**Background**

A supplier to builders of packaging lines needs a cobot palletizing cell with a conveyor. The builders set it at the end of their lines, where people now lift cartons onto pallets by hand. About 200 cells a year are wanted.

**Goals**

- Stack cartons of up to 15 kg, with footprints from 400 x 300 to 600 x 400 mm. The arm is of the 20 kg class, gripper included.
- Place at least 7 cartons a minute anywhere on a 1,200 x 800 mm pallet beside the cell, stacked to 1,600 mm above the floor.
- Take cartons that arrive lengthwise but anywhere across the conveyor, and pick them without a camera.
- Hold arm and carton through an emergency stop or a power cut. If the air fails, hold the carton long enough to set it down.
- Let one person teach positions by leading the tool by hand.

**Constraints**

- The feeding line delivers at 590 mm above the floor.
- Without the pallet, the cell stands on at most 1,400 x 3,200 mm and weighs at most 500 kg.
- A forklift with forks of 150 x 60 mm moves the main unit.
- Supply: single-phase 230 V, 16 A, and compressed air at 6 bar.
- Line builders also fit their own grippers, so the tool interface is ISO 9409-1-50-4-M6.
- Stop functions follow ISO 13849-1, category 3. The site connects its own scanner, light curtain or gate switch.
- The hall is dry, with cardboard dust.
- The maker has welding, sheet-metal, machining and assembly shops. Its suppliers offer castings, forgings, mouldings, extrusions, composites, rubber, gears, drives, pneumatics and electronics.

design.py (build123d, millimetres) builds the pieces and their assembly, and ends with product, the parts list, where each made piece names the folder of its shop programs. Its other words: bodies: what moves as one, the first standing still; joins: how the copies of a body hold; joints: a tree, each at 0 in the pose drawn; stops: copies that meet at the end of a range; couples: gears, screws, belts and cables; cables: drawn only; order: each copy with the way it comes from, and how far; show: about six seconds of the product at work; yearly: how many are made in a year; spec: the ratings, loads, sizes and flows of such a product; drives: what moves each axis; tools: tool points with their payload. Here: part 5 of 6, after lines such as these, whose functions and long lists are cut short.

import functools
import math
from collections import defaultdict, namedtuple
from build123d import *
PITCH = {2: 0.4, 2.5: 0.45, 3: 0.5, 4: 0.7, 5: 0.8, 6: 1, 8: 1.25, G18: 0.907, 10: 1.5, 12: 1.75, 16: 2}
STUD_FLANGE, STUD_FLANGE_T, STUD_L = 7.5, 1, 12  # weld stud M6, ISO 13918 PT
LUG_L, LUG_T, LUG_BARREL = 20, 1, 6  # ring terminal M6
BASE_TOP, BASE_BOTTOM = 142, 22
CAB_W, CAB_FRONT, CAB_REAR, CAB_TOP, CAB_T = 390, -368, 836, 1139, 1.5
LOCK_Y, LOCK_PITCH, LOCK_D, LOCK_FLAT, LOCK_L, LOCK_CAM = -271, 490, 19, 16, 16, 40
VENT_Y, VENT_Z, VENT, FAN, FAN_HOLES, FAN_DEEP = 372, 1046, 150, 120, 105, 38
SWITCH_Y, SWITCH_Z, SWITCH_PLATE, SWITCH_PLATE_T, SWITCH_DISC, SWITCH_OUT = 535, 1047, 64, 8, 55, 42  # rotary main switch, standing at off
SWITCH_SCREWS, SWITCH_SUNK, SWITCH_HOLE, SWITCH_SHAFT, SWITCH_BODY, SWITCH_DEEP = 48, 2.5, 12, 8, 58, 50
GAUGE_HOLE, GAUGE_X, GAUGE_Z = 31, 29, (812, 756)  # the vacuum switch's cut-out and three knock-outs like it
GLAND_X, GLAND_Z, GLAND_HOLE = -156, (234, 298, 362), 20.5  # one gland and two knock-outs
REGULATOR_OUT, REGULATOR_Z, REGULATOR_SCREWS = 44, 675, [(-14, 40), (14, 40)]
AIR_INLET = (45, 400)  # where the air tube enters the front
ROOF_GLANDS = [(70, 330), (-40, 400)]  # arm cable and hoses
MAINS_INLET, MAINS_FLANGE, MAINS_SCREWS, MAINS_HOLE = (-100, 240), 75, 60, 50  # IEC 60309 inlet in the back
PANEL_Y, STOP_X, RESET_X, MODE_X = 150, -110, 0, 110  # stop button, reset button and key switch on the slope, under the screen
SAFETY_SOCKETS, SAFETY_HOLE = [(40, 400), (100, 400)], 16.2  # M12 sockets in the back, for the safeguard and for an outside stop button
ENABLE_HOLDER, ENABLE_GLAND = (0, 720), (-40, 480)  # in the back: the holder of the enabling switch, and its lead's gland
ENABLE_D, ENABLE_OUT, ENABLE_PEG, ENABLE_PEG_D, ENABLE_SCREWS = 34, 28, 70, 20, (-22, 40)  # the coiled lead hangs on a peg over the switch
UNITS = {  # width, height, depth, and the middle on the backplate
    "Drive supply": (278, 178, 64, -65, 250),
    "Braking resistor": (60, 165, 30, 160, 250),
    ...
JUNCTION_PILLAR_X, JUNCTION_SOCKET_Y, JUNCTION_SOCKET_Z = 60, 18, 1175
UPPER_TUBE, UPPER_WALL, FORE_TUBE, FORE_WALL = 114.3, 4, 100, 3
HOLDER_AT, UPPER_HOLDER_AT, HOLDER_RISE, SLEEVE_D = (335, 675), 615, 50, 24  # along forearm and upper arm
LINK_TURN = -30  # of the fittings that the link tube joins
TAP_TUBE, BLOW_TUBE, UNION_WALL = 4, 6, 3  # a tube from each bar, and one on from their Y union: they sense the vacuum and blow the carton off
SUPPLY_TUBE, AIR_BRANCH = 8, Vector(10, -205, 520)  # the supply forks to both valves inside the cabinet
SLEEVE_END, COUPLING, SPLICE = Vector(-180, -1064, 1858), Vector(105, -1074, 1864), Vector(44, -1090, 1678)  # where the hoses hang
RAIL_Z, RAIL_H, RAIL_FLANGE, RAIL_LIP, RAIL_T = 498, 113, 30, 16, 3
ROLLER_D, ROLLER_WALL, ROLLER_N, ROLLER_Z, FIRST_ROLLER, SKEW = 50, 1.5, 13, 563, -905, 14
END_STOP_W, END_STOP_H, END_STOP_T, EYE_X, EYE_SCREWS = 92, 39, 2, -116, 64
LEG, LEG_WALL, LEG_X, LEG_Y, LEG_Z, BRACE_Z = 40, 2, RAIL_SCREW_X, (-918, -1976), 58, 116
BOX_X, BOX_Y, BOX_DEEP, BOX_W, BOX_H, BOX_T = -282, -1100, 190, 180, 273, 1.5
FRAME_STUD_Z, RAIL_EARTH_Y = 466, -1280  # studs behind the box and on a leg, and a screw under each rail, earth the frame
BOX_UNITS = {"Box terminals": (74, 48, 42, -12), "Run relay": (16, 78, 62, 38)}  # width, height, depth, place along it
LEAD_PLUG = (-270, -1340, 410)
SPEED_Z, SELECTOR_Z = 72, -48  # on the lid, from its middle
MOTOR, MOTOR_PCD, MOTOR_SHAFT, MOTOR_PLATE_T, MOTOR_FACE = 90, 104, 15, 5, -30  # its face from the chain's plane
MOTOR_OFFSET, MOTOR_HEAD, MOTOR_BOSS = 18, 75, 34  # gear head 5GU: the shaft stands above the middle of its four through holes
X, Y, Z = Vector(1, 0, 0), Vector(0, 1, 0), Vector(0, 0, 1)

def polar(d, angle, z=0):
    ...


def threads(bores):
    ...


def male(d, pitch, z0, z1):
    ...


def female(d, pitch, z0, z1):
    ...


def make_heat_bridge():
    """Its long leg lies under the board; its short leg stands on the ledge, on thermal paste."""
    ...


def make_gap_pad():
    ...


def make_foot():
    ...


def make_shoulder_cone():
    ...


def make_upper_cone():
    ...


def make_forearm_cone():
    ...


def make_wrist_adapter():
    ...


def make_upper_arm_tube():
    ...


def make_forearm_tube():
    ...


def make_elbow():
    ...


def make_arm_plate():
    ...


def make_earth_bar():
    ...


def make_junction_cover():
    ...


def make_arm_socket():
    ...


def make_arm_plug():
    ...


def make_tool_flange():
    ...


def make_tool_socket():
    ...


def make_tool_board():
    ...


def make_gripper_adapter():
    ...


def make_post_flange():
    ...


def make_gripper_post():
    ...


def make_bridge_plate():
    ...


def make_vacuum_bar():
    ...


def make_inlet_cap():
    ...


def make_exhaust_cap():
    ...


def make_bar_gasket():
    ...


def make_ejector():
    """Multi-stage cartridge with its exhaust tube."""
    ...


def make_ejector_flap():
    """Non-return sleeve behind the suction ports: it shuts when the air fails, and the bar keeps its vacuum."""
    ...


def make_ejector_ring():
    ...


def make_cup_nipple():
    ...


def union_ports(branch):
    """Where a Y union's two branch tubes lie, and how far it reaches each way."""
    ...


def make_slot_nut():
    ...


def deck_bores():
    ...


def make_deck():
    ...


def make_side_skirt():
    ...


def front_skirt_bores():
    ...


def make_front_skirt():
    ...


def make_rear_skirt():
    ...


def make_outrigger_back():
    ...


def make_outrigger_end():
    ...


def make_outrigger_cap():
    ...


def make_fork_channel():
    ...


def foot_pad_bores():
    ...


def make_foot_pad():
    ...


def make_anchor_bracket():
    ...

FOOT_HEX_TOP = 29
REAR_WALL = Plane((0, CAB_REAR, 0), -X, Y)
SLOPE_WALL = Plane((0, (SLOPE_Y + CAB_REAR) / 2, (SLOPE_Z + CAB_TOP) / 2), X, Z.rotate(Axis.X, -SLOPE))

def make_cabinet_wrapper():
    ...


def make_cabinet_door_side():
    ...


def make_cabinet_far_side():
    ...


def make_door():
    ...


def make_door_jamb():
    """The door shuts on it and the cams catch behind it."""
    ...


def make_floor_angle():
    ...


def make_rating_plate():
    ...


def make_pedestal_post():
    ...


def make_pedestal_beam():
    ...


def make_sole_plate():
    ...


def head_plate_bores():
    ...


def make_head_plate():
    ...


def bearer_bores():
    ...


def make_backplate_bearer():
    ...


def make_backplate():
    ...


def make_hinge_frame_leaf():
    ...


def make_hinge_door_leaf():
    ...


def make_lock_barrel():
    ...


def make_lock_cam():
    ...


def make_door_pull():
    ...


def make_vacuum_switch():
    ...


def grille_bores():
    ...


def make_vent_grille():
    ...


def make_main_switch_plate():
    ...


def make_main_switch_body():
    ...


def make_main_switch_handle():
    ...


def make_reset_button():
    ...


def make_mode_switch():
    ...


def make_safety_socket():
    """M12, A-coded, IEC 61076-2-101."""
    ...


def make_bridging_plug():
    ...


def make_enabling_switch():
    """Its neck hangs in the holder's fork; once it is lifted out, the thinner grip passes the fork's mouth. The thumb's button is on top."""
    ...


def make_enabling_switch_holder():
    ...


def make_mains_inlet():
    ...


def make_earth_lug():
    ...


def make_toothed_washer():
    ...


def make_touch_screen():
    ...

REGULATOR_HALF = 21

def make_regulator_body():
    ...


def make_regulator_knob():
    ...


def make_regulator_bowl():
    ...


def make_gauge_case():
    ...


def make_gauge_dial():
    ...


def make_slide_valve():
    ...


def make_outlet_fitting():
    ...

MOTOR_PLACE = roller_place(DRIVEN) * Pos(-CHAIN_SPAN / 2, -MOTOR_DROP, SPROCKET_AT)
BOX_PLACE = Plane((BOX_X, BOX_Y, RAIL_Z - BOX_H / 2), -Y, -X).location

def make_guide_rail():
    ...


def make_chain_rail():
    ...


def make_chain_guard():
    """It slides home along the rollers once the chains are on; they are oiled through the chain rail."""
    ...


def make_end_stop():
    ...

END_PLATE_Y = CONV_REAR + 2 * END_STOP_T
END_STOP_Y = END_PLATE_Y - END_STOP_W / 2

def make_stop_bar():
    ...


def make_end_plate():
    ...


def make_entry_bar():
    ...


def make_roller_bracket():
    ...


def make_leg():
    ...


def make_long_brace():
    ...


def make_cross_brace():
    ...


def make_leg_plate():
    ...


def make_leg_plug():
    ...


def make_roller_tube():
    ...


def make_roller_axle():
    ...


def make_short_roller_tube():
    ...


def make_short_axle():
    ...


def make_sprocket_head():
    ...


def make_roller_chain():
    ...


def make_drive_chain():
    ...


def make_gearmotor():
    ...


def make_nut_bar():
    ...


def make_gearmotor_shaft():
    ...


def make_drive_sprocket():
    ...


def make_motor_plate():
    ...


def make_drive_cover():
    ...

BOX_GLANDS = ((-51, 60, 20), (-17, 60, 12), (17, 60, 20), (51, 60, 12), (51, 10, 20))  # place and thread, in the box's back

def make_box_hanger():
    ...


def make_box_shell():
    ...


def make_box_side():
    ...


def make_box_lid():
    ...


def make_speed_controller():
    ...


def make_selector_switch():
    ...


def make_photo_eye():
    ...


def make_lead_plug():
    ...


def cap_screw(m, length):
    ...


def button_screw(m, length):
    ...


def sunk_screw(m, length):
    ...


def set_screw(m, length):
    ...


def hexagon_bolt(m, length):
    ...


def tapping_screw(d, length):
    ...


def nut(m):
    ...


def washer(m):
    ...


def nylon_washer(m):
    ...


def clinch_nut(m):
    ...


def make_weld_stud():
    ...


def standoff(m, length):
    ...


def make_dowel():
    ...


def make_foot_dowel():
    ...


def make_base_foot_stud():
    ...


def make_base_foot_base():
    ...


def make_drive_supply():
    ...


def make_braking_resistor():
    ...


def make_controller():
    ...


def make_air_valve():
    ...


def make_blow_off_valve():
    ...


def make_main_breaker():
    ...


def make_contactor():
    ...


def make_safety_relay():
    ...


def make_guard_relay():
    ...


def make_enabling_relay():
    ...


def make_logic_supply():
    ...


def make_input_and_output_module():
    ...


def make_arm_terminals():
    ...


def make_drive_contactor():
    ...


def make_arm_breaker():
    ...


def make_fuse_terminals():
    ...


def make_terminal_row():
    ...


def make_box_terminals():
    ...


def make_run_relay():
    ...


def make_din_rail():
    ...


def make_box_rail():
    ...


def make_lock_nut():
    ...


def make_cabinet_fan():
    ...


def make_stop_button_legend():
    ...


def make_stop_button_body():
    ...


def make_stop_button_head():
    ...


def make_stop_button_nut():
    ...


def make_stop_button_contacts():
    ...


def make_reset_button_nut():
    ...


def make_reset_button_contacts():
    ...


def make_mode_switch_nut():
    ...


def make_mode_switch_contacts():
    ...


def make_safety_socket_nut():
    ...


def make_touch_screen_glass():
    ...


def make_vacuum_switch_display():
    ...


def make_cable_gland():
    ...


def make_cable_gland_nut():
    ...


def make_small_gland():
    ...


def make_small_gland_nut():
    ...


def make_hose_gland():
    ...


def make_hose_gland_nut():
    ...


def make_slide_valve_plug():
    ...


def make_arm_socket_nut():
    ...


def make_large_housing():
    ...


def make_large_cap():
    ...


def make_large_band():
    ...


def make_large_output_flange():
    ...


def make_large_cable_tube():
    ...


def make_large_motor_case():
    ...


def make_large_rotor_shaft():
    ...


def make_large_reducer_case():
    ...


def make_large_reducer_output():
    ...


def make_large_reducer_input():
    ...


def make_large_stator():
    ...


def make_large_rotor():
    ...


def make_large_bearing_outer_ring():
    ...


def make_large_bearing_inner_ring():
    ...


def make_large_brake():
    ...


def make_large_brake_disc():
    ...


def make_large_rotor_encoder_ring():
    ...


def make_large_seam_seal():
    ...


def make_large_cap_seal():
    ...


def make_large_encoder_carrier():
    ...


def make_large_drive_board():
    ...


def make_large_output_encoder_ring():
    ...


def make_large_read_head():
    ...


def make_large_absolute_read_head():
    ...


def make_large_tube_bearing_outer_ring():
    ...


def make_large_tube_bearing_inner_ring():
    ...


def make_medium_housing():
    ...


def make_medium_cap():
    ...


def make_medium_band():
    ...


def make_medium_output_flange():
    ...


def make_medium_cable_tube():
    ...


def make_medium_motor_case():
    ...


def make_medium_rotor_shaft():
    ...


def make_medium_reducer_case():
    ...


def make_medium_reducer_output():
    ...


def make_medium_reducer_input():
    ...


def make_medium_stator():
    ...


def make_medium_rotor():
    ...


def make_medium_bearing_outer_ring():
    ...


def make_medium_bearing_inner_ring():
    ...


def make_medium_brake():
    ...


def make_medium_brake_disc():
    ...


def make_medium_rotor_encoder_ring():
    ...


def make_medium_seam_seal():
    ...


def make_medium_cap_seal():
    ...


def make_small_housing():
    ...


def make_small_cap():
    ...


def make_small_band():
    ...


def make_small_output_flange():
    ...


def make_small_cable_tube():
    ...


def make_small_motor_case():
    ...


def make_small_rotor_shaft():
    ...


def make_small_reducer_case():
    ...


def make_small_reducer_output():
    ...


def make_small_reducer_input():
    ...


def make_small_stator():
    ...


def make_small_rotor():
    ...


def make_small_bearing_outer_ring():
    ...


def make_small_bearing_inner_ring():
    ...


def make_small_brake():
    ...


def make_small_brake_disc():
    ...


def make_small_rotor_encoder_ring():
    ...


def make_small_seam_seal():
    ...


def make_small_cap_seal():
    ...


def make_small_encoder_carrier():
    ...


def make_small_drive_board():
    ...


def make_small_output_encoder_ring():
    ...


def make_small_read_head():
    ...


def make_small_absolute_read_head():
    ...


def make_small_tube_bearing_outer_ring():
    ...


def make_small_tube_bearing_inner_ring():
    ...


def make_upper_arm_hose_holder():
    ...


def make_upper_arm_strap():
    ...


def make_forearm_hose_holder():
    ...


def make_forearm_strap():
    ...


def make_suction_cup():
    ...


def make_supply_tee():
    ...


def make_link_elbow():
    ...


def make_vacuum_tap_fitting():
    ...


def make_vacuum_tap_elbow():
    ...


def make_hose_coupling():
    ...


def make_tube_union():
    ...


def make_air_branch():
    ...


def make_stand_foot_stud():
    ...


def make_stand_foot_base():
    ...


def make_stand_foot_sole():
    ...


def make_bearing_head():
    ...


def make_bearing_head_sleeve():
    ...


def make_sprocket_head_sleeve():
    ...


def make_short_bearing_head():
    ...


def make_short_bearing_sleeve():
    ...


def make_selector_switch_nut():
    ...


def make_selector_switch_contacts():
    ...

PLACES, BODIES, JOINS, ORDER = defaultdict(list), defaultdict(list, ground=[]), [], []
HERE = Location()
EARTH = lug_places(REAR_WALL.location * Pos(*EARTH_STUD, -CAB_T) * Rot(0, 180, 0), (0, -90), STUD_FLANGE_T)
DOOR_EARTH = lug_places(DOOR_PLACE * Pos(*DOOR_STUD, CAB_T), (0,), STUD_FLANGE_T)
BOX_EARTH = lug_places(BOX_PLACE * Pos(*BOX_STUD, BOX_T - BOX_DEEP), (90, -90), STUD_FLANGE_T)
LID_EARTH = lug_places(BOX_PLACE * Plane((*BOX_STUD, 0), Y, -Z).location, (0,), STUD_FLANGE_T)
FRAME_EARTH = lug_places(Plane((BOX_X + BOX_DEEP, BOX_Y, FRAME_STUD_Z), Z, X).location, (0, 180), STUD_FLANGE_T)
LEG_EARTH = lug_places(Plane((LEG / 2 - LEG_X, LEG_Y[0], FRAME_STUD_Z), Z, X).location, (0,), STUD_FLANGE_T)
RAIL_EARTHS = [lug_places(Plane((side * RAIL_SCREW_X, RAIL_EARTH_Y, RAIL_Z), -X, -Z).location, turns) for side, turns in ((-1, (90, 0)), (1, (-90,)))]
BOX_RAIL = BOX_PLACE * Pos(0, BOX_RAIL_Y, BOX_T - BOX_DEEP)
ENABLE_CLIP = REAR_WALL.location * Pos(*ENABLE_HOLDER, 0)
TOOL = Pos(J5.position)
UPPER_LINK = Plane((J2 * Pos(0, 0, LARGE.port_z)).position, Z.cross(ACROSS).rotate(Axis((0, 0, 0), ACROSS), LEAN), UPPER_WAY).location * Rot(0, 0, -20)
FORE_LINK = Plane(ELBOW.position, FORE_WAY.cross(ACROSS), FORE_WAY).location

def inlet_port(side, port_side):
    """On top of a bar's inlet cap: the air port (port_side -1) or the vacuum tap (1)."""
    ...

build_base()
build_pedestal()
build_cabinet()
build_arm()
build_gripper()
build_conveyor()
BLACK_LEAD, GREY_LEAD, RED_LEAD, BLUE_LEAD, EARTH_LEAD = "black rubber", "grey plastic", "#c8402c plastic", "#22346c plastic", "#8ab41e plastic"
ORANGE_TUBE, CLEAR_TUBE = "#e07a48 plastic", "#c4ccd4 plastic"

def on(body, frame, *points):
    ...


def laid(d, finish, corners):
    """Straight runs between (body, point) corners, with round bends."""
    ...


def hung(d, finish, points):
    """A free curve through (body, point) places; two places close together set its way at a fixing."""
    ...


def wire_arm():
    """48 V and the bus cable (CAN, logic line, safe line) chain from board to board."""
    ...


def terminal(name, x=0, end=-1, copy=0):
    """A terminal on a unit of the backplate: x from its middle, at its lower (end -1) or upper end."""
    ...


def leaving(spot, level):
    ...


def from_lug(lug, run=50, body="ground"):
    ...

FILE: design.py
def wire_cabinet():
    io, row, relay, breaker, supply, arm, fuses = "Input and output module", "Terminal row", "Safety relay", "Main breaker", "Drive supply", "Arm terminals", "Fuse terminals"
    first, second = (functools.partial(terminal, "Drive contactor", copy=k) for k in (0, 1))
    guard = functools.partial(terminal, "Guard relay")
    enable = functools.partial(terminal, "Enabling relay")
    jumpers = [
        # 230 V
        (8, BLACK_LEAD, terminal(breaker, -12, 1), terminal(supply, -80), 110), (6, BLACK_LEAD, terminal(breaker, 0, 1), terminal("Contactor", 8, 1), 100),
        (6, BLACK_LEAD, terminal(breaker, 12, 1), terminal("Logic supply", 10, 1), 126), (6, BLACK_LEAD, terminal("Contactor", -10), terminal(row, -30, 1), 142),
        # 48 V for the drives, 16 mm2, and the chopper
        (8, RED_LEAD, terminal(supply, 80), terminal("Arm breaker", 0, 1), 152), (8, RED_LEAD, terminal("Arm breaker"), first(-16), 138), (8, RED_LEAD, first(-16, 1), second(-16, 1), 120),
        (8, RED_LEAD, second(-16), terminal(arm, -6), 122), (8, BLACK_LEAD, terminal(supply, -50), terminal(arm, -18, 1), 162), (6, RED_LEAD, terminal(arm, -6, 1), terminal("Braking resistor"), 172),
        (6, BLACK_LEAD, terminal(arm, -30, 1), terminal("Braking resistor", -16), 220),
        # logic line, safe line and CAN
        (4, RED_LEAD, terminal(supply, 88), terminal(fuses, 0, 1), 180), (3, RED_LEAD, terminal(fuses, 4), terminal(arm, 14), 148), (3, RED_LEAD, terminal(fuses, -4), first(20), 104),
        (3, RED_LEAD, first(20, 1), second(20, 1), 134), (3, RED_LEAD, second(20), terminal(arm, 24), 140), (4, GREY_LEAD, terminal("Controller"), terminal(arm, 34, 1), 194),
        # 24 V and signals
        (5, BLUE_LEAD, terminal("Logic supply"), terminal(row, -10, 1), 104), (5, BLUE_LEAD, terminal(row, 0, 1), terminal("Controller", 40), 186), (5, BLUE_LEAD, terminal(row, 30, 1), terminal(io, 20), 76),
        (5, BLUE_LEAD, terminal(row, -20, 1), terminal(relay, 8), 124), (5, GREY_LEAD, terminal("Controller", 70), terminal(io, -35, 1), 142),
        (4, GREY_LEAD, terminal(relay, 5, 1), terminal("Controller", -30), 104), (4, GREY_LEAD, terminal(io, 30, 1), terminal("Air valve", 10), 76),
        (4, GREY_LEAD, terminal(io, 42, 1), terminal("Blow-off valve", -10), 62), (5, BLUE_LEAD, terminal(row, -26, 1), guard(8), 114), (4, GREY_LEAD, guard(8, 1), terminal("Controller", 20), 104),
        # both channels through both relays, then each contactor's coil and mirror contact
        (4, GREY_LEAD, terminal(relay, -8), terminal("Contactor", 12), 104), (4, GREY_LEAD, terminal(relay, -2), guard(-8), 100), (4, GREY_LEAD, guard(3), first(2, 1), 110), (4, GREY_LEAD, guard(-3), second(2, 1), 110),
        # the enabling relay: 24 V, its channels and the mirror contacts by way of the guard relay, and its state to the controller
        (5, BLUE_LEAD, terminal(row, 10, 1), enable(8), 114), (4, GREY_LEAD, enable(0, 1), guard(8, 1), 122), (4, GREY_LEAD, enable(8, 1), terminal("Controller", 50), 104),
    ]
    for d, finish, a, b, level in jumpers:
        laid(d, finish, leaving(a, level) + leaving(b, level)[::-1])
    rear, side = CAB_REAR - 150, CAB_T - CAB_W / 2
    to_switch = lambda y: [(-90, SWITCH_Y + y, 620), (-90, SWITCH_Y + y, SWITCH_Z), (side + SWITCH_DEEP, SWITCH_Y + y, SWITCH_Z)]
    to_panel = lambda x: [SLOPE_WALL.from_local_coords((x, PANEL_Y, z)) for z in (-120, -47)]
    to_socket = lambda k: [REAR_WALL.from_local_coords((*SAFETY_SOCKETS[k], z)) for z in (-90, -15)]
    field = [  # from a terminal, between the pedestal's posts, to a unit on the walls
        (10, BLACK_LEAD, terminal(breaker), 200, [(-47, 330, 489), *to_switch(-14)]),
        (5, GREY_LEAD, terminal(relay, -7, 1), 206, [(-53, 400, 640), *to_panel(STOP_X + 6)]),
        (6, GREY_LEAD, terminal(relay, -1, 1), 184, [(-31, 400, 557), *to_socket(1)]),
        (6, GREY_LEAD, guard(-8, 1), 172, [(-19, 400, 557), *to_socket(0)]),
        (6, BLACK_LEAD, enable(-8, 1), 164, [(-11, 400, 557), *[REAR_WALL.from_local_coords((*ENABLE_GLAND, z)) for z in (-90, -12)]]),
        (4, GREY_LEAD, terminal(relay, 9, 1), 158, [(-5, 400, 580), *to_panel(RESET_X - 6)]), (4, GREY_LEAD, guard(-2, 1), 150, [(3, 400, 570), *to_panel(RESET_X + 6)]),
        (5, GREY_LEAD, guard(3, 1), 134, [(19, 400, 557), *to_panel(MODE_X - 6)]),
        (4, BLACK_LEAD, terminal("Logic supply", -12), 212, [(-52, VENT_Y, 470), (side + FAN_DEEP / 2, VENT_Y, 800), (side + FAN_DEEP / 2, VENT_Y, VENT_Z - FAN / 2)]),
        (7, GREY_LEAD, terminal("Controller", -60), 126, [(34, 400, 621), SLOPE_WALL.from_local_coords((0, 0, -120)), SLOPE_WALL.from_local_coords((0, 0, -36))]),
        (5, RED_LEAD, terminal(arm, 24, 1), 128, [(20, 400, 480), *to_panel(MODE_X + 6)]),
        (4, GREY_LEAD, terminal(io, 10, 1), 180, [(-20, -250, 700), (-GAUGE_X, -250, GAUGE_Z[0] + 7), (-GAUGE_X, CAB_FRONT + 30, GAUGE_Z[0] + 7)]),
    ]
    for d, finish, spot, level, corners in field:
        laid(d, finish, leaving(spot, level) + on("ground", HERE, *corners))
    laid(10, BLACK_LEAD, on("ground", HERE, *[(-MAINS_INLET[0], y, MAINS_INLET[1]) for y in (CAB_REAR - 32, rear + 30)], *to_switch(14)))
    # The enabling switch's lead runs on from its gland; 5 m of it hang coiled on the holder's peg, round the switch
    gland_x, gland_y = ENABLE_GLAND[0] - ENABLE_HOLDER[0], ENABLE_GLAND[1] - ENABLE_HOLDER[1]
    turns = [polar(260, 210 - 60 * k, 46 - 1.1 * k) + Y * (ENABLE_PEG - 116) for k in range(35)]
    hung(6, BLACK_LEAD, on("ground", ENABLE_CLIP, *[(gland_x, gland_y, z) for z in (-12, 24, 30)], (gland_x - 10, gland_y + 18, 50), (gland_x - 40, gland_y + 65, 49), *turns,
         (62, -155, 12), (18, -142, 20), (0, -98, ENABLE_OUT), (0, -65, ENABLE_OUT)))
    inlet = [(x - MAINS_INLET[0], CAB_REAR - y, MAINS_INLET[1]) for x, y in ((-80, 70), (-14, 70), (-14, 32))]
    laid(4, EARTH_LEAD, from_lug(EARTH[1]) + on("ground", HERE, *inlet))
    laid(4, EARTH_LEAD, from_lug(EARTH[0]) + on("ground", HERE, (60, rear, 342)) + leaving(terminal(row, -48), 160)[::-1])
    hung(4, EARTH_LEAD, from_lug(DOOR_EARTH[0], body="door") + on("door", HERE, (-165, 140, 400)) + on("ground", HERE, (-115, 125, 330), (-85, 40, 250), (-60, -70, 310)) + leaving(terminal(row, -38), 170)[::-1])
    gland = ROOF_GLANDS[0]
    hung(11, BLACK_LEAD, leaving(terminal(arm, -26), 75) + on("ground", HERE, (20, 195, 375), (10, 300, 560), *[(*gland, CAB_TOP + z) for z in (-90, -12, 24, 32)], (50, 390, 1222), (10, 480, 1175), (-50, 560, 1146), (-130, 550, 1146),
         (-150, 450, 1147), (-135, 330, 1185), (-150, 190, 1230), (-150, 60, 1212), (-136, -100, JUNCTION_SOCKET_Z), (-136, -135, JUNCTION_SOCKET_Z)))


def wire_conveyor():
    back = lambda k, out: on("ground", BOX_PLACE, *[(*BOX_GLANDS[k][:2], -BOX_DEEP - z) for z in out])
    controller = lambda x, y=0: on("ground", BOX_PLACE, (x, SPEED_Z + y, BOX_T - 90))
    contacts = lambda x: on("ground", BOX_PLACE, (x, SELECTOR_Z, BOX_T - 47), (x, SELECTOR_Z, -70))
    unit = lambda name, x, end, level: on("ground", BOX_RAIL, *[(BOX_UNITS[name][3] + x, end * 3 * BOX_UNITS[name][1] / 8, z) for z in (level, 0.7 * BOX_UNITS[name][2])])
    strip, relay = (functools.partial(unit, name) for name in BOX_UNITS)
    deck, top, through = BASE_TOP + 6.5, ROLLER_Z + ROLLER_D / 2 + 4, (-30, -12, 24, 30)
    coil = [(-20 + (130 - 3 * k) * math.cos(math.radians(200 + 60 * k)), -520 + (125 - 3 * k) * math.sin(math.radians(200 + 60 * k)), deck + 1.9 * k) for k in range(1, 13)]
    hung(10, BLACK_LEAD, leaving(terminal("Terminal row", 30), 70) + on("ground", HERE, (20, -215, 315), (0, -290, 250), *[p + Vector(GLAND_X, CAB_FRONT, GLAND_Z[0]) for p in (Vector(90, 43), Vector(34, 43), Vector(10, 33), Y * 9)],
         *[(GLAND_X, CAB_FRONT - y, GLAND_Z[0]) for y in (-3, 24, 32)], (-160, -470, 195), (-165, -580, 152), *coil, (-60, -660, 195), (10, -850, 330)) + back(0, (70, 30, 24, -12, -45)) + on("ground", BOX_PLACE, (-46, 19, -104)) + strip(-29, 1, 45))
    laid(4, BLACK_LEAD, contacts(-6) + strip(-29, -1, 60))
    laid(4, BLACK_LEAD, contacts(6) + relay(-3, -1, 80))
    laid(4, BLACK_LEAD, controller(20) + on("ground", BOX_PLACE, (20, SPEED_Z, -112)) + relay(0, 1, 76))
    laid(6, BLACK_LEAD, controller(-20) + on("ground", BOX_PLACE, (-20, SPEED_Z, -120)) + strip(-14, 1, 68))  # neutral and earth
    laid(3, BLUE_LEAD, relay(4, -1, 70)[::-1] + strip(20, -1, 70))
    laid(3, EARTH_LEAD, from_lug(BOX_EARTH[0]) + on("ground", BOX_PLACE, (-70, -95, -135)) + strip(-20, -1, 54))
    laid(3, EARTH_LEAD, from_lug(BOX_EARTH[1]) + on("ground", BOX_PLACE, (70, -120, -140), (-20, -125, -95), (70, -120, -50)) + from_lug(LID_EARTH[0])[::-1])
    (across, to_box), (chain_rail,) = RAIL_EARTHS
    laid(4, EARTH_LEAD, from_lug(FRAME_EARTH[0], BOX_Y - RAIL_EARTH_Y - 2 * LUG_L - 20) + from_lug(to_box, 20)[::-1])
    laid(4, EARTH_LEAD, from_lug(across) + from_lug(chain_rail)[::-1])
    laid(4, EARTH_LEAD, from_lug(FRAME_EARTH[1], LEG_Y[0] - BOX_Y - 2 * LUG_L - 30) + from_lug(LEG_EARTH[0], 30)[::-1])
    hung(7, BLACK_LEAD, controller(30) + back(2, through) + on("ground", HERE, (-25, -1180, 425), (-45, -1390, 412)) + on("ground", MOTOR_PLACE, *[(MOTOR / 2 + 14, -MOTOR_OFFSET, MOTOR_FACE - z) for z in (195, 160)]))
    # The feeding line's lead lies on the rollers as delivered, with its end free; it is laid out to that line before the cell runs
    hung(7, BLACK_LEAD, controller(30, -16) + back(4, through) + on("ground", HERE, (-45, -1215, 410), (-110, -1300, 465), (-215, -1352, 520), (-226, -1352, 566), (-226, -1300, top + 8), (-222, -1160, top), (-224, -1015, top), (-195, -937, top), (-118, -925, top),
         (-50, -985, top), (28, -1032, top), (98, -1064, top), (77, -1139, top), (-20, -1165, top), (-70, -1110, top + 8), (-100, -1040, top + 16), (-185, -1046, top + 30), (-285, -1125, top + 32), (-314, -1150, 542), (-315, -1189, 424),
         (-320, -1276, 311), (-315, -1345, 260), (-250, -1439, 236), (-150, -1515, 245)))
    eye = (EYE_X, END_STOP_Y + 16, RAIL_Z + RAIL_H + END_STOP_H + 14)
    laid(4, GREY_LEAD, on("ground", HERE, eye, (EYE_X, END_PLATE_Y + 20, eye[2]), (EYE_X, END_PLATE_Y + 20, 460), (-20, END_PLATE_Y - 100, 460)) + back(1, (70, -52)) + strip(14, 1, 50))
    laid(4, "white plastic", on("ground", HERE, Vector(LEAD_PLUG) - Z * 36, (*LEAD_PLUG[:2], 475), (-20, LEAD_PLUG[1], 475)) + back(3, (70, -52)) + strip(28, 1, 50))
    laid(8, BLACK_LEAD, on("ground", Pos(LEAD_PLUG), Vector(), Z * 25))  # a shrink sleeve relieves the lead at its plug


def valve_port(name, x, level):
    _, _, deep, at_x, at_y = UNITS[name]
    return leaving(Vector(at_x + x, at_y + 5, deep), level)

def pipe_air():
    """Regulator, both valves, the sleeve along the arm, and the gripper's ejectors.

    A thin tube leads from both bars to the blow-off valve, which joins it to the vacuum switch or, while it is switched, to the air supply.
    """
    # The air hose is one length from the valve to its union; inside the sleeve it isn't drawn
    outlet, gland = Vector(REGULATOR_HALF + 4, CAB_FRONT - REGULATOR_OUT, REGULATOR_Z), ROOF_GLANDS[1]
    hung(SUPPLY_TUBE, RED_LEAD, on("ground", HERE, outlet, outlet + X * 18, outlet + X * 30, (105, -420, 625), (135, -445, 520), (95, -470, 430), (AIR_INLET[0] + 8, CAB_FRONT - 70, AIR_INLET[1] + 2), (AIR_INLET[0], CAB_FRONT - 28, AIR_INLET[1]),
         (AIR_INLET[0], CAB_FRONT + 25, AIR_INLET[1]), (25, -250, 415), *[AIR_BRANCH - Z * z for z in (36, 22, 4)]))
    for port, (name, x) in zip(union_ports(SUPPLY_TUBE)[0], (("Air valve", 35), ("Blow-off valve", 30))):
        laid(SUPPLY_TUBE, RED_LEAD, on("ground", Pos(AIR_BRANCH + port), Z * 4, Z * 40) + valve_port(name, x, 143)[::-1])
    laid(10, RED_LEAD, valve_port("Air valve", -35, 130) + on("ground", HERE, (30, gland[1], 695), (*gland, 900), (*gland, CAB_TOP - 12)))
    laid(TAP_TUBE, CLEAR_TUBE, valve_port("Blow-off valve", -30, 200) + on("ground", HERE, *[(-GAUGE_X, y, GAUGE_Z[0] - 7) for y in (-200, CAB_FRONT + 30)]))
    eye = lambda link, tube, at, side: [(link * Pos(tube / 2 + HOLDER_RISE, side, at + z)).position for z in (-18, 18)]
    for d, finish, side in ((SLEEVE_D, BLACK_LEAD, BLOW_TUBE / 2), (BLOW_TUBE, CLEAR_TUBE, -SLEEVE_D / 2)):
        shift = X * side
        way = (on("ground", Pos(shift), (*gland, CAB_TOP - 12), (*gland, CAB_TOP + 26), (20, 370, 1245)) + on("shoulder", Pos(shift), (150, 300, 1240), (290, 215, 1290)) + on("upper arm", Pos(shift), (300, 150, 1500))
               + on("upper arm", HERE, *eye(UPPER_LINK, UPPER_TUBE, UPPER_HOLDER_AT, side)) + on("upper arm", Pos(shift), (210, -20, 2160)) + on("forearm", Pos(shift), (70, -50, 2285), (-40, -160, 2305), (-80, -380, 2226))
               + on("forearm", HERE, *[p for at in HOLDER_AT for p in eye(FORE_LINK, FORE_TUBE, at, side)]) + on("forearm", Pos(shift), (-135, -985, 1985), (-176, -1055, 1890), SLEEVE_END))
        if side > 0:
            hung(d, finish, way)
        else:
            start = valve_port("Blow-off valve", 0, 110) + on("ground", HERE, (-5, -90, 665), (-50, 300, 850), (gland[0] + shift.X, gland[1], CAB_TOP - 80))
            hung(d, finish, start + way + on("wrist", HERE, (-147, -1070, 1766), (-77, -1078, 1712), SPLICE - X * 50, SPLICE - X * 12))
    tee, tap, elbow, near_tap = inlet_port(1, -1), inlet_port(1, 1), inlet_port(-1, -1), inlet_port(-1, 1)
    hung(10, RED_LEAD, on("forearm", HERE, SLEEVE_END, SLEEVE_END + Vector(0, -1, -4), (-135, -1072, 1822)) + on("wrist", HERE, (-31, -1072, 1842), COUPLING - X * 50, COUPLING - X * 18))
    # The blue hose is 560 long and bows out beside the wrist; a half turn of the tool takes 480 of it
    hung(10, BLUE_LEAD, on("wrist", HERE, COUPLING + X * 18, COUPLING + X * 30, (198, -1045, 1863), (272, -1000, 1845), (300, -985, 1790)) + on("tool", tee, (120, 100, 148), (45, 37, 101), (0, 0, 40), (0, 0, 26), (0, 0, 13)))
    outlets = [on("wrist", Pos(SPLICE + port), (12, 0, 0), (18, 0, 0), (30, 0, 0)) for port in union_ports(TAP_TUBE)[0]]
    hung(TAP_TUBE, ORANGE_TUBE, outlets[0] + on("wrist", HERE, (120, -1102, 1692), (185, -1110, 1718), (190, -1150, 1716), (140, -1160, 1700)) + on("tool", tap, (-45, -5, 105), (-12, -18, 72), (0, 0, 30), (0, 0, 9)))
    hung(TAP_TUBE, ORANGE_TUBE, outlets[1] + on("wrist", HERE, (120, -1092, 1682), (190, -1108, 1704), (225, -1085, 1718), (210, -1030, 1716))
         + on("tool", TOOL, (86, -3, -115), (42, 22, -123), (18, 20, -153), (17, 20, -192), (26, -8, -218), (10, -62, -223)) + on("tool", near_tap, (58, 30, 18), (46, 6, 12), (24, 0, 9), (16, 0, 9), (7, 0, 9)))
    laid(6, BLUE_LEAD, on("tool", tee * Rot(0, 0, LINK_TURN), (-7, 0, 9), (-45, 0, 9)) + on("tool", elbow * Rot(0, 0, 180 - LINK_TURN), (-45, 0, 9), (-7, 0, 9)))


wire_arm()
wire_cabinet()
wire_conveyor()
pipe_air()


def placed(piece, shape):
    return [place * shape for place in PLACES[piece]]


if __name__ == "__main__":
    assembly = Compound(children=[
        *placed("Deck", make_deck()),  # Deck
        *placed("Front skirt", make_front_skirt()),  # Front skirt
        *placed("Side skirt", make_side_skirt()),  # Side skirt
        *placed("Rear skirt", make_rear_skirt()),  # Rear skirt
        *placed("Outrigger back", make_outrigger_back()),  # Outrigger back
        *placed("Outrigger end", make_outrigger_end()),  # Outrigger end
        *placed("Outrigger cap", make_outrigger_cap()),  # Outrigger cap
        *placed("Fork channel", make_fork_channel()),  # Fork channel
        *placed("Foot pad", make_foot_pad()),  # Foot pad
        *placed("Anchor bracket", make_anchor_bracket()),  # Anchor bracket
        *placed("Base foot stud", make_base_foot_stud()),  # Base foot stud
        *placed("Base foot base", make_base_foot_base()),  # Base foot base
        *placed("Sole plate", make_sole_plate()),  # Sole plate
        *placed("Pedestal post", make_pedestal_post()),  # Pedestal post
        *placed("Pedestal beam", make_pedestal_beam()),  # Pedestal beam
        *placed("Head plate", make_head_plate()),  # Head plate
        *placed("Backplate bearer", make_backplate_bearer()),  # Backplate bearer
        *placed("Backplate", make_backplate()),  # Backplate
        *placed("Weld stud", make_weld_stud()),  # Weld stud
        *placed("Drive supply", make_drive_supply()),  # Drive supply
        *placed("Braking resistor", make_braking_resistor()),  # Braking resistor
        *placed("Controller", make_controller()),  # Controller
        *placed("Air valve", make_air_valve()),  # Air valve
        *placed("Blow-off valve", make_blow_off_valve()),  # Blow-off valve
        *placed("Air branch", make_air_branch()),  # Air branch
        *placed("DIN rail", make_din_rail()),  # DIN rail
        *placed("Main breaker", make_main_breaker()),  # Main breaker
        *placed("Contactor", make_contactor()),  # Contactor
        *placed("Safety relay", make_safety_relay()),  # Safety relay
        *placed("Guard relay", make_guard_relay()),  # Guard relay
        *placed("Enabling relay", make_enabling_relay()),  # Enabling relay
        *placed("Logic supply", make_logic_supply()),  # Logic supply
        *placed("Input and output module", make_input_and_output_module()),  # Input and output module
        *placed("Arm terminals", make_arm_terminals()),  # Arm terminals
        *placed("Drive contactor", make_drive_contactor()),  # Drive contactor
        *placed("Arm breaker", make_arm_breaker()),  # Arm breaker
        *placed("Fuse terminals", make_fuse_terminals()),  # Fuse terminals
        *placed("Terminal row", make_terminal_row()),  # Terminal row
        *placed("Cabinet wrapper", make_cabinet_wrapper()),  # Cabinet wrapper
        *placed("Cabinet door side", make_cabinet_door_side()),  # Cabinet door side
        *placed("Cabinet far side", make_cabinet_far_side()),  # Cabinet far side
        *placed("Door", make_door()),  # Door
        *placed("Door jamb", make_door_jamb()),  # Door jamb
        *placed("Floor angle", make_floor_angle()),  # Floor angle
        *placed("Rating plate", make_rating_plate()),  # Rating plate
        *placed("Hinge frame leaf", make_hinge_frame_leaf()),  # Hinge frame leaf
        *placed("Hinge door leaf", make_hinge_door_leaf()),  # Hinge door leaf
        *placed("Lock barrel", make_lock_barrel()),  # Lock barrel
        *placed("Lock cam", make_lock_cam()),  # Lock cam
        *placed("Lock nut", make_lock_nut()),  # Lock nut
        *placed("Door pull", make_door_pull()),  # Door pull
        *placed("Vent grille", make_vent_grille()),  # Vent grille
        *placed("Cabinet fan", make_cabinet_fan()),  # Cabinet fan
        *placed("Main switch plate", make_main_switch_plate()),  # Main switch plate
        *placed("Main switch body", make_main_switch_body()),  # Main switch body
        *placed("Main switch handle", make_main_switch_handle()),  # Main switch handle
        *placed("Stop button legend", make_stop_button_legend()),  # Stop button legend
        *placed("Stop button body", make_stop_button_body()),  # Stop button body
        *placed("Stop button head", make_stop_button_head()),  # Stop button head
        *placed("Stop button nut", make_stop_button_nut()),  # Stop button nut
        *placed("Stop button contacts", make_stop_button_contacts()),  # Stop button contacts
        *placed("Reset button", make_reset_button()),  # Reset button
        *placed("Reset button nut", make_reset_button_nut()),  # Reset button nut
        *placed("Reset button contacts", make_reset_button_contacts()),  # Reset button contacts
        *placed("Mode switch", make_mode_switch()),  # Mode switch
        *placed("Mode switch nut", make_mode_switch_nut()),  # Mode switch nut
        *placed("Mode switch contacts", make_mode_switch_contacts()),  # Mode switch contacts
        *placed("Safety socket", make_safety_socket()),  # Safety socket
        *placed("Safety socket nut", make_safety_socket_nut()),  # Safety socket nut
        *placed("Bridging plug", make_bridging_plug()),  # Bridging plug
        *placed("Enabling switch", make_enabling_switch()),  # Enabling switch
        *placed("Enabling switch holder", make_enabling_switch_holder()),  # Enabling switch holder
        *placed("Touch screen", make_touch_screen()),  # Touch screen
        *placed("Touch screen glass", make_touch_screen_glass()),  # Touch screen glass
        *placed("Vacuum switch", make_vacuum_switch()),  # Vacuum switch
        *placed("Vacuum switch display", make_vacuum_switch_display()),  # Vacuum switch display
        *placed("Cable gland", make_cable_gland()),  # Cable gland
        *placed("Cable gland nut", make_cable_gland_nut()),  # Cable gland nut
        *placed("Small gland", make_small_gland()),  # Small gland
        *placed("Small gland nut", make_small_gland_nut()),  # Small gland nut
        *placed("Hose gland", make_hose_gland()),  # Hose gland
        *placed("Hose gland nut", make_hose_gland_nut()),  # Hose gland nut
        *placed("Mains inlet", make_mains_inlet()),  # Mains inlet
        *placed("Earth lug", make_earth_lug()),  # Earth lug
        *placed("Toothed washer", make_toothed_washer()),  # Toothed washer
        *placed("Regulator body", make_regulator_body()),  # Regulator body
        *placed("Regulator knob", make_regulator_knob()),  # Regulator knob
        *placed("Regulator bowl", make_regulator_bowl()),  # Regulator bowl
        *placed("Gauge case", make_gauge_case()),  # Gauge case
        *placed("Gauge dial", make_gauge_dial()),  # Gauge dial
        *placed("Slide valve", make_slide_valve()),  # Slide valve
        *placed("Slide valve plug", make_slide_valve_plug()),  # Slide valve plug
        *placed("Outlet fitting", make_outlet_fitting()),  # Outlet fitting
        *placed("Arm plate", make_arm_plate()),  # Arm plate
        *placed("Junction cover", make_junction_cover()),  # Junction cover
        *placed("Earth bar", make_earth_bar()),  # Earth bar
        *placed("Arm socket", make_arm_socket()),  # Arm socket
        *placed("Arm socket nut", make_arm_socket_nut()),  # Arm socket nut
        *placed("Arm plug", make_arm_plug()),  # Arm plug
        *placed("Foot", make_foot()),  # Foot
        *placed("Foot dowel", make_foot_dowel()),  # Foot dowel
        *placed("Large housing", make_large_housing()),  # Large housing
        *placed("Large cap", make_large_cap()),  # Large cap
        *placed("Large band", make_large_band()),  # Large band
        *placed("Large output flange", make_large_output_flange()),  # Large output flange
        *placed("Large cable tube", make_large_cable_tube()),  # Large cable tube
        *placed("Large motor case", make_large_motor_case()),  # Large motor case
        *placed("Large rotor shaft", make_large_rotor_shaft()),  # Large rotor shaft
        *placed("Large reducer case", make_large_reducer_case()),  # Large reducer case
        *placed("Large reducer output", make_large_reducer_output()),  # Large reducer output
        *placed("Large reducer input", make_large_reducer_input()),  # Large reducer input
        *placed("Large stator", make_large_stator()),  # Large stator
        *placed("Large rotor", make_large_rotor()),  # Large rotor
        *placed("Large bearing outer ring", make_large_bearing_outer_ring()),  # Large bearing outer ring
        *placed("Large bearing inner ring", make_large_bearing_inner_ring()),  # Large bearing inner ring
        *placed("Large brake", make_large_brake()),  # Large brake
        *placed("Large brake disc", make_large_brake_disc()),  # Large brake disc
        *placed("Large rotor encoder ring", make_large_rotor_encoder_ring()),  # Large rotor encoder ring
        *placed("Large seam seal", make_large_seam_seal()),  # Large seam seal
        *placed("Large cap seal", make_large_cap_seal()),  # Large cap seal
        *placed("Large encoder carrier", make_large_encoder_carrier()),  # Large encoder carrier
        *placed("Large drive board", make_large_drive_board()),  # Large drive board
        *placed("Heat bridge", make_heat_bridge()),  # Heat bridge
        *placed("Gap pad", make_gap_pad()),  # Gap pad
        *placed("Large output encoder ring", make_large_output_encoder_ring()),  # Large output encoder ring
        *placed("Large read head", make_large_read_head()),  # Large read head
        *placed("Large absolute read head", make_large_absolute_read_head()),  # Large absolute read head
        *placed("Large tube bearing outer ring", make_large_tube_bearing_outer_ring()),  # Large tube bearing outer ring
        *placed("Large tube bearing inner ring", make_large_tube_bearing_inner_ring()),  # Large tube bearing inner ring
        *placed("Medium housing", make_medium_housing()),  # Medium housing
        *placed("Medium cap", make_medium_cap()),  # Medium cap
        *placed("Medium band", make_medium_band()),  # Medium band
        *placed("Medium output flange", make_medium_output_flange()),  # Medium output flange
        *placed("Medium cable tube", make_medium_cable_tube()),  # Medium cable tube
        *placed("Medium motor case", make_medium_motor_case()),  # Medium motor case
        *placed("Medium rotor shaft", make_medium_rotor_shaft()),  # Medium rotor shaft
        *placed("Medium reducer case", make_medium_reducer_case()),  # Medium reducer case
        *placed("Medium reducer output", make_medium_reducer_output()),  # Medium reducer output
        *placed("Medium reducer input", make_medium_reducer_input()),  # Medium reducer input
        *placed("Medium stator", make_medium_stator()),  # Medium stator
        *placed("Medium rotor", make_medium_rotor()),  # Medium rotor
        *placed("Medium bearing outer ring", make_medium_bearing_outer_ring()),  # Medium bearing outer ring
        *placed("Medium bearing inner ring", make_medium_bearing_inner_ring()),  # Medium bearing inner ring
        *placed("Medium brake", make_medium_brake()),  # Medium brake
        *placed("Medium brake disc", make_medium_brake_disc()),  # Medium brake disc
        *placed("Medium rotor encoder ring", make_medium_rotor_encoder_ring()),  # Medium rotor encoder ring
        *placed("Medium seam seal", make_medium_seam_seal()),  # Medium seam seal
        *placed("Medium cap seal", make_medium_cap_seal()),  # Medium cap seal
        *placed("Small housing", make_small_housing()),  # Small housing
        *placed("Small cap", make_small_cap()),  # Small cap
        *placed("Small band", make_small_band()),  # Small band
        *placed("Small output flange", make_small_output_flange()),  # Small output flange
        *placed("Small cable tube", make_small_cable_tube()),  # Small cable tube
        *placed("Small motor case", make_small_motor_case()),  # Small motor case
        *placed("Small rotor shaft", make_small_rotor_shaft()),  # Small rotor shaft
        *placed("Small reducer case", make_small_reducer_case()),  # Small reducer case
        *placed("Small reducer output", make_small_reducer_output()),  # Small reducer output
        *placed("Small reducer input", make_small_reducer_input()),  # Small reducer input
        *placed("Small stator", make_small_stator()),  # Small stator
        *placed("Small rotor", make_small_rotor()),  # Small rotor
        *placed("Small bearing outer ring", make_small_bearing_outer_ring()),  # Small bearing outer ring
        *placed("Small bearing inner ring", make_small_bearing_inner_ring()),  # Small bearing inner ring
        *placed("Small brake", make_small_brake()),  # Small brake
        *placed("Small brake disc", make_small_brake_disc()),  # Small brake disc
        *placed("Small rotor encoder ring", make_small_rotor_encoder_ring()),  # Small rotor encoder ring
        *placed("Small seam seal", make_small_seam_seal()),  # Small seam seal
        *placed("Small cap seal", make_small_cap_seal()),  # Small cap seal
        *placed("Small encoder carrier", make_small_encoder_carrier()),  # Small encoder carrier
        *placed("Small drive board", make_small_drive_board()),  # Small drive board
        *placed("Small output encoder ring", make_small_output_encoder_ring()),  # Small output encoder ring
        *placed("Small read head", make_small_read_head()),  # Small read head
        *placed("Small absolute read head", make_small_absolute_read_head()),  # Small absolute read head
        *placed("Small tube bearing outer ring", make_small_tube_bearing_outer_ring()),  # Small tube bearing outer ring
        *placed("Small tube bearing inner ring", make_small_tube_bearing_inner_ring()),  # Small tube bearing inner ring
        *placed("Shoulder cone", make_shoulder_cone()),  # Shoulder cone
        *placed("Upper arm tube", make_upper_arm_tube()),  # Upper arm tube
        *placed("Upper cone", make_upper_cone()),  # Upper cone
        *placed("Elbow", make_elbow()),  # Elbow
        *placed("Forearm cone", make_forearm_cone()),  # Forearm cone
        *placed("Forearm tube", make_forearm_tube()),  # Forearm tube
        *placed("Wrist adapter", make_wrist_adapter()),  # Wrist adapter
        *placed("Upper arm hose holder", make_upper_arm_hose_holder()),  # Upper arm hose holder
        *placed("Upper arm strap", make_upper_arm_strap()),  # Upper arm strap
        *placed("Forearm hose holder", make_forearm_hose_holder()),  # Forearm hose holder
        *placed("Forearm strap", make_forearm_strap()),  # Forearm strap
        *placed("Tool flange", make_tool_flange()),  # Tool flange
        *placed("Tool board", make_tool_board()),  # Tool board
        *placed("Tool socket", make_tool_socket()),  # Tool socket
        *placed("Dowel", make_dowel()),  # Dowel
        *placed("Gripper adapter", make_gripper_adapter()),  # Gripper adapter
        *placed("Post flange", make_post_flange()),  # Post flange
        *placed("Gripper post", make_gripper_post()),  # Gripper post
        *placed("Bridge plate", make_bridge_plate()),  # Bridge plate
        *placed("Vacuum bar", make_vacuum_bar()),  # Vacuum bar
        *placed("Inlet cap", make_inlet_cap()),  # Inlet cap
        *placed("Exhaust cap", make_exhaust_cap()),  # Exhaust cap
        *placed("Bar gasket", make_bar_gasket()),  # Bar gasket
        *placed("Ejector", make_ejector()),  # Ejector
        *placed("Ejector flap", make_ejector_flap()),  # Ejector flap
        *placed("Ejector ring", make_ejector_ring()),  # Ejector ring
        *placed("Slot nut", make_slot_nut()),  # Slot nut
        *placed("Suction cup", make_suction_cup()),  # Suction cup
        *placed("Cup nipple", make_cup_nipple()),  # Cup nipple
        *placed("Supply tee", make_supply_tee()),  # Supply tee
        *placed("Link elbow", make_link_elbow()),  # Link elbow
        *placed("Vacuum tap fitting", make_vacuum_tap_fitting()),  # Vacuum tap fitting
        *placed("Vacuum tap elbow", make_vacuum_tap_elbow()),  # Vacuum tap elbow
        *placed("Hose coupling", make_hose_coupling()),  # Hose coupling
        *placed("Tube union", make_tube_union()),  # Tube union
        *placed("Leg", make_leg()),  # Leg
        *placed("Long brace", make_long_brace()),  # Long brace
        *placed("Cross brace", make_cross_brace()),  # Cross brace
        *placed("Leg plate", make_leg_plate()),  # Leg plate
        *placed("Leg plug", make_leg_plug()),  # Leg plug
        *placed("Stand foot stud", make_stand_foot_stud()),  # Stand foot stud
        *placed("Stand foot base", make_stand_foot_base()),  # Stand foot base
        *placed("Stand foot sole", make_stand_foot_sole()),  # Stand foot sole
        *placed("Guide rail", make_guide_rail()),  # Guide rail
        *placed("Chain rail", make_chain_rail()),  # Chain rail
        *placed("Chain guard", make_chain_guard()),  # Chain guard
        *placed("End stop", make_end_stop()),  # End stop
        *placed("Stop bar", make_stop_bar()),  # Stop bar
        *placed("End plate", make_end_plate()),  # End plate
        *placed("Entry bar", make_entry_bar()),  # Entry bar
        *placed("Roller bracket", make_roller_bracket()),  # Roller bracket
        *placed("Roller tube", make_roller_tube()),  # Roller tube
        *placed("Roller axle", make_roller_axle()),  # Roller axle
        *placed("Short roller tube", make_short_roller_tube()),  # Short roller tube
        *placed("Short axle", make_short_axle()),  # Short axle
        *placed("Bearing head", make_bearing_head()),  # Bearing head
        *placed("Bearing head sleeve", make_bearing_head_sleeve()),  # Bearing head sleeve
        *placed("Sprocket head", make_sprocket_head()),  # Sprocket head
        *placed("Sprocket head sleeve", make_sprocket_head_sleeve()),  # Sprocket head sleeve
        *placed("Short bearing head", make_short_bearing_head()),  # Short bearing head
        *placed("Short bearing sleeve", make_short_bearing_sleeve()),  # Short bearing sleeve
        *placed("Roller chain", make_roller_chain()),  # Roller chain
        *placed("Drive chain", make_drive_chain()),  # Drive chain
        *placed("Gearmotor", make_gearmotor()),  # Gearmotor
        *placed("Gearmotor shaft", make_gearmotor_shaft()),  # Gearmotor shaft
        *placed("Drive sprocket", make_drive_sprocket()),  # Drive sprocket
        *placed("Motor plate", make_motor_plate()),  # Motor plate
        *placed("Nut bar", make_nut_bar()),  # Nut bar
        *placed("Drive cover", make_drive_cover()),  # Drive cover
        *placed("Box shell", make_box_shell()),  # Box shell
        *placed("Box side", make_box_side()),  # Box side
        *placed("Box hanger", make_box_hanger()),  # Box hanger
        *placed("Box lid", make_box_lid()),  # Box lid
        *placed("Box rail", make_box_rail()),  # Box rail
        *placed("Box terminals", make_box_terminals()),  # Box terminals
        *placed("Run relay", make_run_relay()),  # Run relay
        *placed("Speed controller", make_speed_controller()),  # Speed controller
        *placed("Selector switch", make_selector_switch()),  # Selector switch
        *placed("Selector switch nut", make_selector_switch_nut()),  # Selector switch nut
        *placed("Selector switch contacts", make_selector_switch_contacts()),  # Selector switch contacts
        *placed("Lead plug", make_lead_plug()),  # Lead plug
        *placed("Photo eye", make_photo_eye()),  # Photo eye
        *placed("Button screw M4x6", button_screw(4, 6)),  # Button screw M4x6
        *placed("Button screw M4x8", button_screw(4, 8)),  # Button screw M4x8
        *placed("Button screw M4x10", button_screw(4, 10)),  # Button screw M4x10
        *placed("Button screw M4x12", button_screw(4, 12)),  # Button screw M4x12
        *placed("Button screw M5x8", button_screw(5, 8)),  # Button screw M5x8
        *placed("Cap screw M2x10", cap_screw(2, 10)),  # Cap screw M2x10
        *placed("Cap screw M2.5x6", cap_screw(2.5, 6)),  # Cap screw M2.5x6
        *placed("Cap screw M3x8", cap_screw(3, 8)),  # Cap screw M3x8
        *placed("Cap screw M3x10", cap_screw(3, 10)),  # Cap screw M3x10
        *placed("Cap screw M3x18", cap_screw(3, 18)),  # Cap screw M3x18
        *placed("Cap screw M3x25", cap_screw(3, 25)),  # Cap screw M3x25
        *placed("Cap screw M4x8", cap_screw(4, 8)),  # Cap screw M4x8
        *placed("Cap screw M4x10", cap_screw(4, 10)),  # Cap screw M4x10
        *placed("Cap screw M4x12", cap_screw(4, 12)),  # Cap screw M4x12
        *placed("Cap screw M4x14", cap_screw(4, 14)),  # Cap screw M4x14
        *placed("Cap screw M4x22", cap_screw(4, 22)),  # Cap screw M4x22
        *placed("Cap screw M4x35", cap_screw(4, 35)),  # Cap screw M4x35
        *placed("Cap screw M4x45", cap_screw(4, 45)),  # Cap screw M4x45
        *placed("Cap screw M4x60", cap_screw(4, 60)),  # Cap screw M4x60
        *placed("Cap screw M5x10", cap_screw(5, 10)),  # Cap screw M5x10
        *placed("Cap screw M5x16", cap_screw(5, 16)),  # Cap screw M5x16
        *placed("Cap screw M5x20", cap_screw(5, 20)),  # Cap screw M5x20
        *placed("Cap screw M5x25", cap_screw(5, 25)),  # Cap screw M5x25
        *placed("Cap screw M6x10", cap_screw(6, 10)),  # Cap screw M6x10
        *placed("Cap screw M6x12", cap_screw(6, 12)),  # Cap screw M6x12
        *placed("Cap screw M6x16", cap_screw(6, 16)),  # Cap screw M6x16
        *placed("Cap screw M6x30", cap_screw(6, 30)),  # Cap screw M6x30
        *placed("Cap screw M6x90", cap_screw(6, 90)),  # Cap screw M6x90
        *placed("Cap screw M8x16", cap_screw(8, 16)),  # Cap screw M8x16
        *placed("Cap screw M8x20", cap_screw(8, 20)),  # Cap screw M8x20
        *placed("Cap screw M10x20", cap_screw(10, 20)),  # Cap screw M10x20
        *placed("Cap screw M12x45", cap_screw(12, 45)),  # Cap screw M12x45
        *placed("Clinch nut M4", clinch_nut(4)),  # Clinch nut M4
        *placed("Clinch nut M5", clinch_nut(5)),  # Clinch nut M5
        *placed("Clinch nut M6", clinch_nut(6)),  # Clinch nut M6
        *placed("Countersunk screw M4x12", sunk_screw(4, 12)),  # Countersunk screw M4x12
        *placed("Countersunk screw M5x16", sunk_screw(5, 16)),  # Countersunk screw M5x16
        *placed("Countersunk screw M6x16", sunk_screw(6, 16)),  # Countersunk screw M6x16
        *placed("Countersunk screw M6x20", sunk_screw(6, 20)),  # Countersunk screw M6x20
        *placed("Hexagon bolt M10x20", hexagon_bolt(10, 20)),  # Hexagon bolt M10x20
        *placed("Nut M4", nut(4)),  # Nut M4
        *placed("Nut M6", nut(6)),  # Nut M6
        *placed("Nut M12", nut(12)),  # Nut M12
        *placed("Nut M16", nut(16)),  # Nut M16
        *placed("Nylon washer M3", nylon_washer(3)),  # Nylon washer M3
        *placed("Nylon washer M4", nylon_washer(4)),  # Nylon washer M4
        *placed("Set screw M3x4", set_screw(3, 4)),  # Set screw M3x4
        *placed("Set screw M4x5", set_screw(4, 5)),  # Set screw M4x5
        *placed("Set screw M5x8", set_screw(5, 8)),  # Set screw M5x8
        *placed("Standoff M3x15", standoff(3, 15)),  # Standoff M3x15
        *placed("Standoff M3x20", standoff(3, 20)),  # Standoff M3x20
        *placed("Standoff M4x25", standoff(4, 25)),  # Standoff M4x25
        *placed("Standoff M4x30", standoff(4, 30)),  # Standoff M4x30
        *placed("Standoff M4x50", standoff(4, 50)),  # Standoff M4x50
        *placed("Tapping screw 4.2x9.5", tapping_screw(4.2, 9.5)),  # Tapping screw 4.2x9.5
        *placed("Tapping screw 4.2x16", tapping_screw(4.2, 16)),  # Tapping screw 4.2x16
        *placed("Washer M6", washer(6)),  # Washer M6
        *placed("Washer M8", washer(8)),  # Washer M8
        *placed("Washer M10", washer(10)),  # Washer M10
    ])


def made(folder, material, finish, bores=()):
    return {"folder": folder, "material": material, "finish": finish, **({"threads": threads(bores)} if bores else {})}


def bought(name, material, finish, grams, screw_threads=(), **more):
    return {"bought": name, "material": material, "finish": finish, "grams": grams, **({"threads": screw_threads} if screw_threads else {}), **more}


STEEL, SHEET, STAINLESS, ALU, CAST = "mild steel S235", "steel DC01", "stainless steel 304", "aluminium 6061-T6", "aluminium A356"
SLATE, LIGHT, GREY, BLACK, ORANGE = "#3d424c paint", "#c9ccca paint", "#939593 paint", "#1f2123 paint", "#d9700f paint"
BRIGHT, BLUE, ORANGE_PLASTIC, GREY_RUBBER = "aluminium", "#2c4a8c anodised aluminium", "#cf6f14 plastic", "#8c8e8c rubber"

PIECES = {
    "Deck": made("deck", STEEL, SLATE, deck_bores()),
    "Front skirt": made("front_skirt", STEEL, SLATE, front_skirt_bores()),
    "Side skirt": made("side_skirt", STEEL, SLATE),
    "Rear skirt": made("rear_skirt", STEEL, SLATE),
    "Outrigger back": made("outrigger_back", STEEL, SLATE),
    "Outrigger end": made("outrigger_end", STEEL, SLATE),
    "Outrigger cap": made("outrigger_cap", STEEL, SLATE),
    "Fork channel": made("fork_channel", STEEL, SLATE),
    "Foot pad": made("foot_pad", STEEL, SLATE, foot_pad_bores()),
    "Anchor bracket": made("anchor_bracket", STEEL, BLACK),
    "Base foot stud": bought("levelling foot M16 x 50, base 80", "zinc steel", "zinc steel", 130, male(16, 2, FOOT_HEX_TOP, FOOT_HEX_TOP + 50)),
    "Base foot base": bought("levelling foot M16 x 50, base 80", "pa6", "black plastic", 60),
    "Sole plate": made("sole_plate", STEEL, SLATE),
    "Pedestal post": made("pedestal_post", STEEL, SLATE),
    "Pedestal beam": made("pedestal_beam", STEEL, SLATE),
    "Head plate": made("head_plate", STEEL, SLATE, head_plate_bores()),
    "Backplate bearer": made("backplate_bearer", STEEL, SLATE, bearer_bores()),
    "Backplate": made("backplate", "galvanised steel DX51D", "zinc steel"),
    "Weld stud": bought("weld stud M6 x 12, ISO 13918 PT, steel 4.8, copper plated", "mild steel S235", "copper plated steel", 2.3, male(6, PITCH[6], 2, STUD_L)),
    "Drive supply": bought("enclosed power supply 230 V to 48 V, 3000 W, with two fans, current limit and overload shut-off", "aluminium", "aluminium", 4000),
    "Braking resistor": bought("braking resistor with chopper, 48 V, 2 ohm, 300 W", "aluminium", "aluminium", 600),
    "Controller": bought("robot motion controller 24 V 25 W, CAN and Ethernet", "aluminium", "black paint", 1800),
    "Air valve": bought("bistable double solenoid valve 3/2, G1/4, 24 V 3 W, with push-in fittings", "aluminium", "aluminium", 220),
    "Blow-off valve": bought("direct-acting poppet solenoid valve 3/2, universal ports G1/4, vacuum to 9 bar, 600 l/min, 24 V 6 W, with push-in fittings", "aluminium", "aluminium", 310),
    "Air branch": bought("push-in Y union for three tubes 8", "PBT", "dark grey plastic", 12),
    "DIN rail": bought("mounting rail EN 60715 35 x 7.5, 400 long", "zinc steel", "zinc steel", 133),
    "Main breaker": bought("circuit breaker with 30 mA residual current trip, two poles, 230 V 16 A, rail clip", "pa6", "white plastic", 230),
    "Contactor": bought("contactor 25 A, coil 24 V, guided contacts, rail clip", "pa6", "grey plastic", 520),
    "Safety relay": bought("safety relay for stop buttons, two channels, monitored reset, 24 V 2 W, rail clip", "pa6", "yellow plastic", 190),
    "Guard relay": bought("safety relay for a laser scanner, light curtain or gate switch, two channels, monitored reset, contacts instant and delayed 0.5 s, 24 V 3 W, rail clip", "pa6", "yellow plastic", 210),
    "Enabling relay": bought("safety relay for an enabling switch, two channels, automatic reset with feedback loop, contacts instant and delayed 0.2 s, 24 V 3 W, rail clip", "pa6", "yellow plastic", 210),
    "Logic supply": bought("power supply 230 V to 24 V, 120 W, rail clip", "pa6", "aluminium", 600),
    "Input and output module": bought("input and output module 24 V, 16 in, 16 out, rail clip", "pa6", "grey plastic", 250),
    "Arm terminals": bought("row of four terminals 16 mm2, 76 A, and six of 2.5 mm2, rail clips", "pa6", "grey plastic", 170),
    "Drive contactor": bought("contactor 60 V DC 50 A, coil 24 V, with a mirror contact and an auxiliary contact, rail clip", "pa6", "grey plastic", 1000),
    "Arm breaker": bought("circuit breaker 60 V DC 40 A, curve C, one pole, rail clip", "pa6", "white plastic", 125),
    "Fuse terminals": bought("two fuse terminals with fuses 5 x 20, 2 A, 60 V DC, rail clips", "pa6", "black plastic", 40),
    "Terminal row": bought("row of 18 terminals 4 mm2, 32 A, with earth terminals, rail clips", "pa6", "grey plastic", 180),
    "Cabinet wrapper": made("cabinet_wrapper", SHEET, LIGHT),
    "Cabinet door side": made("cabinet_door_side", SHEET, LIGHT),
    "Cabinet far side": made("cabinet_far_side", SHEET, LIGHT),
    "Door": made("door", SHEET, LIGHT),
    "Door jamb": made("door_jamb", SHEET, LIGHT),
    "Floor angle": made("floor_angle", STEEL, LIGHT),
    "Rating plate": made("rating_plate", "aluminium 5052-H32", "aluminium"),
    "Hinge frame leaf": bought("cabinet hinge 44 x 44, stop at 120 degrees", "zinc", BLACK, 32),
    "Hinge door leaf": bought("cabinet hinge 44 x 44, stop at 120 degrees", "zinc", BLACK, 28),
    "Lock barrel": bought("cam lock 19 x 16, cam 40, quarter turn", "zinc", "chrome", 18, male(LOCK_D, 1, 0, 0.2 - LOCK_L)),
    "Lock cam": bought("cam lock 19 x 16, cam 40, quarter turn", "zinc", "zinc steel", 26),
    "Lock nut": bought("cam lock 19 x 16, cam 40, quarter turn", "zinc steel", "zinc steel", 3, female(LOCK_D, 1, -CAB_T, -CAB_T - 3)),
    "Door pull": bought("snap-in flush pull 30 x 94", "ABS", "dark grey plastic", 10),

    "Vent grille": bought("louvred filter grille 150 x 150 with brass inserts M4", "ABS", "white plastic", 90, threads(grille_bores())),
    "Cabinet fan": bought("fan 120 x 38, 24 V 5 W", "PBT", "black plastic", 250),
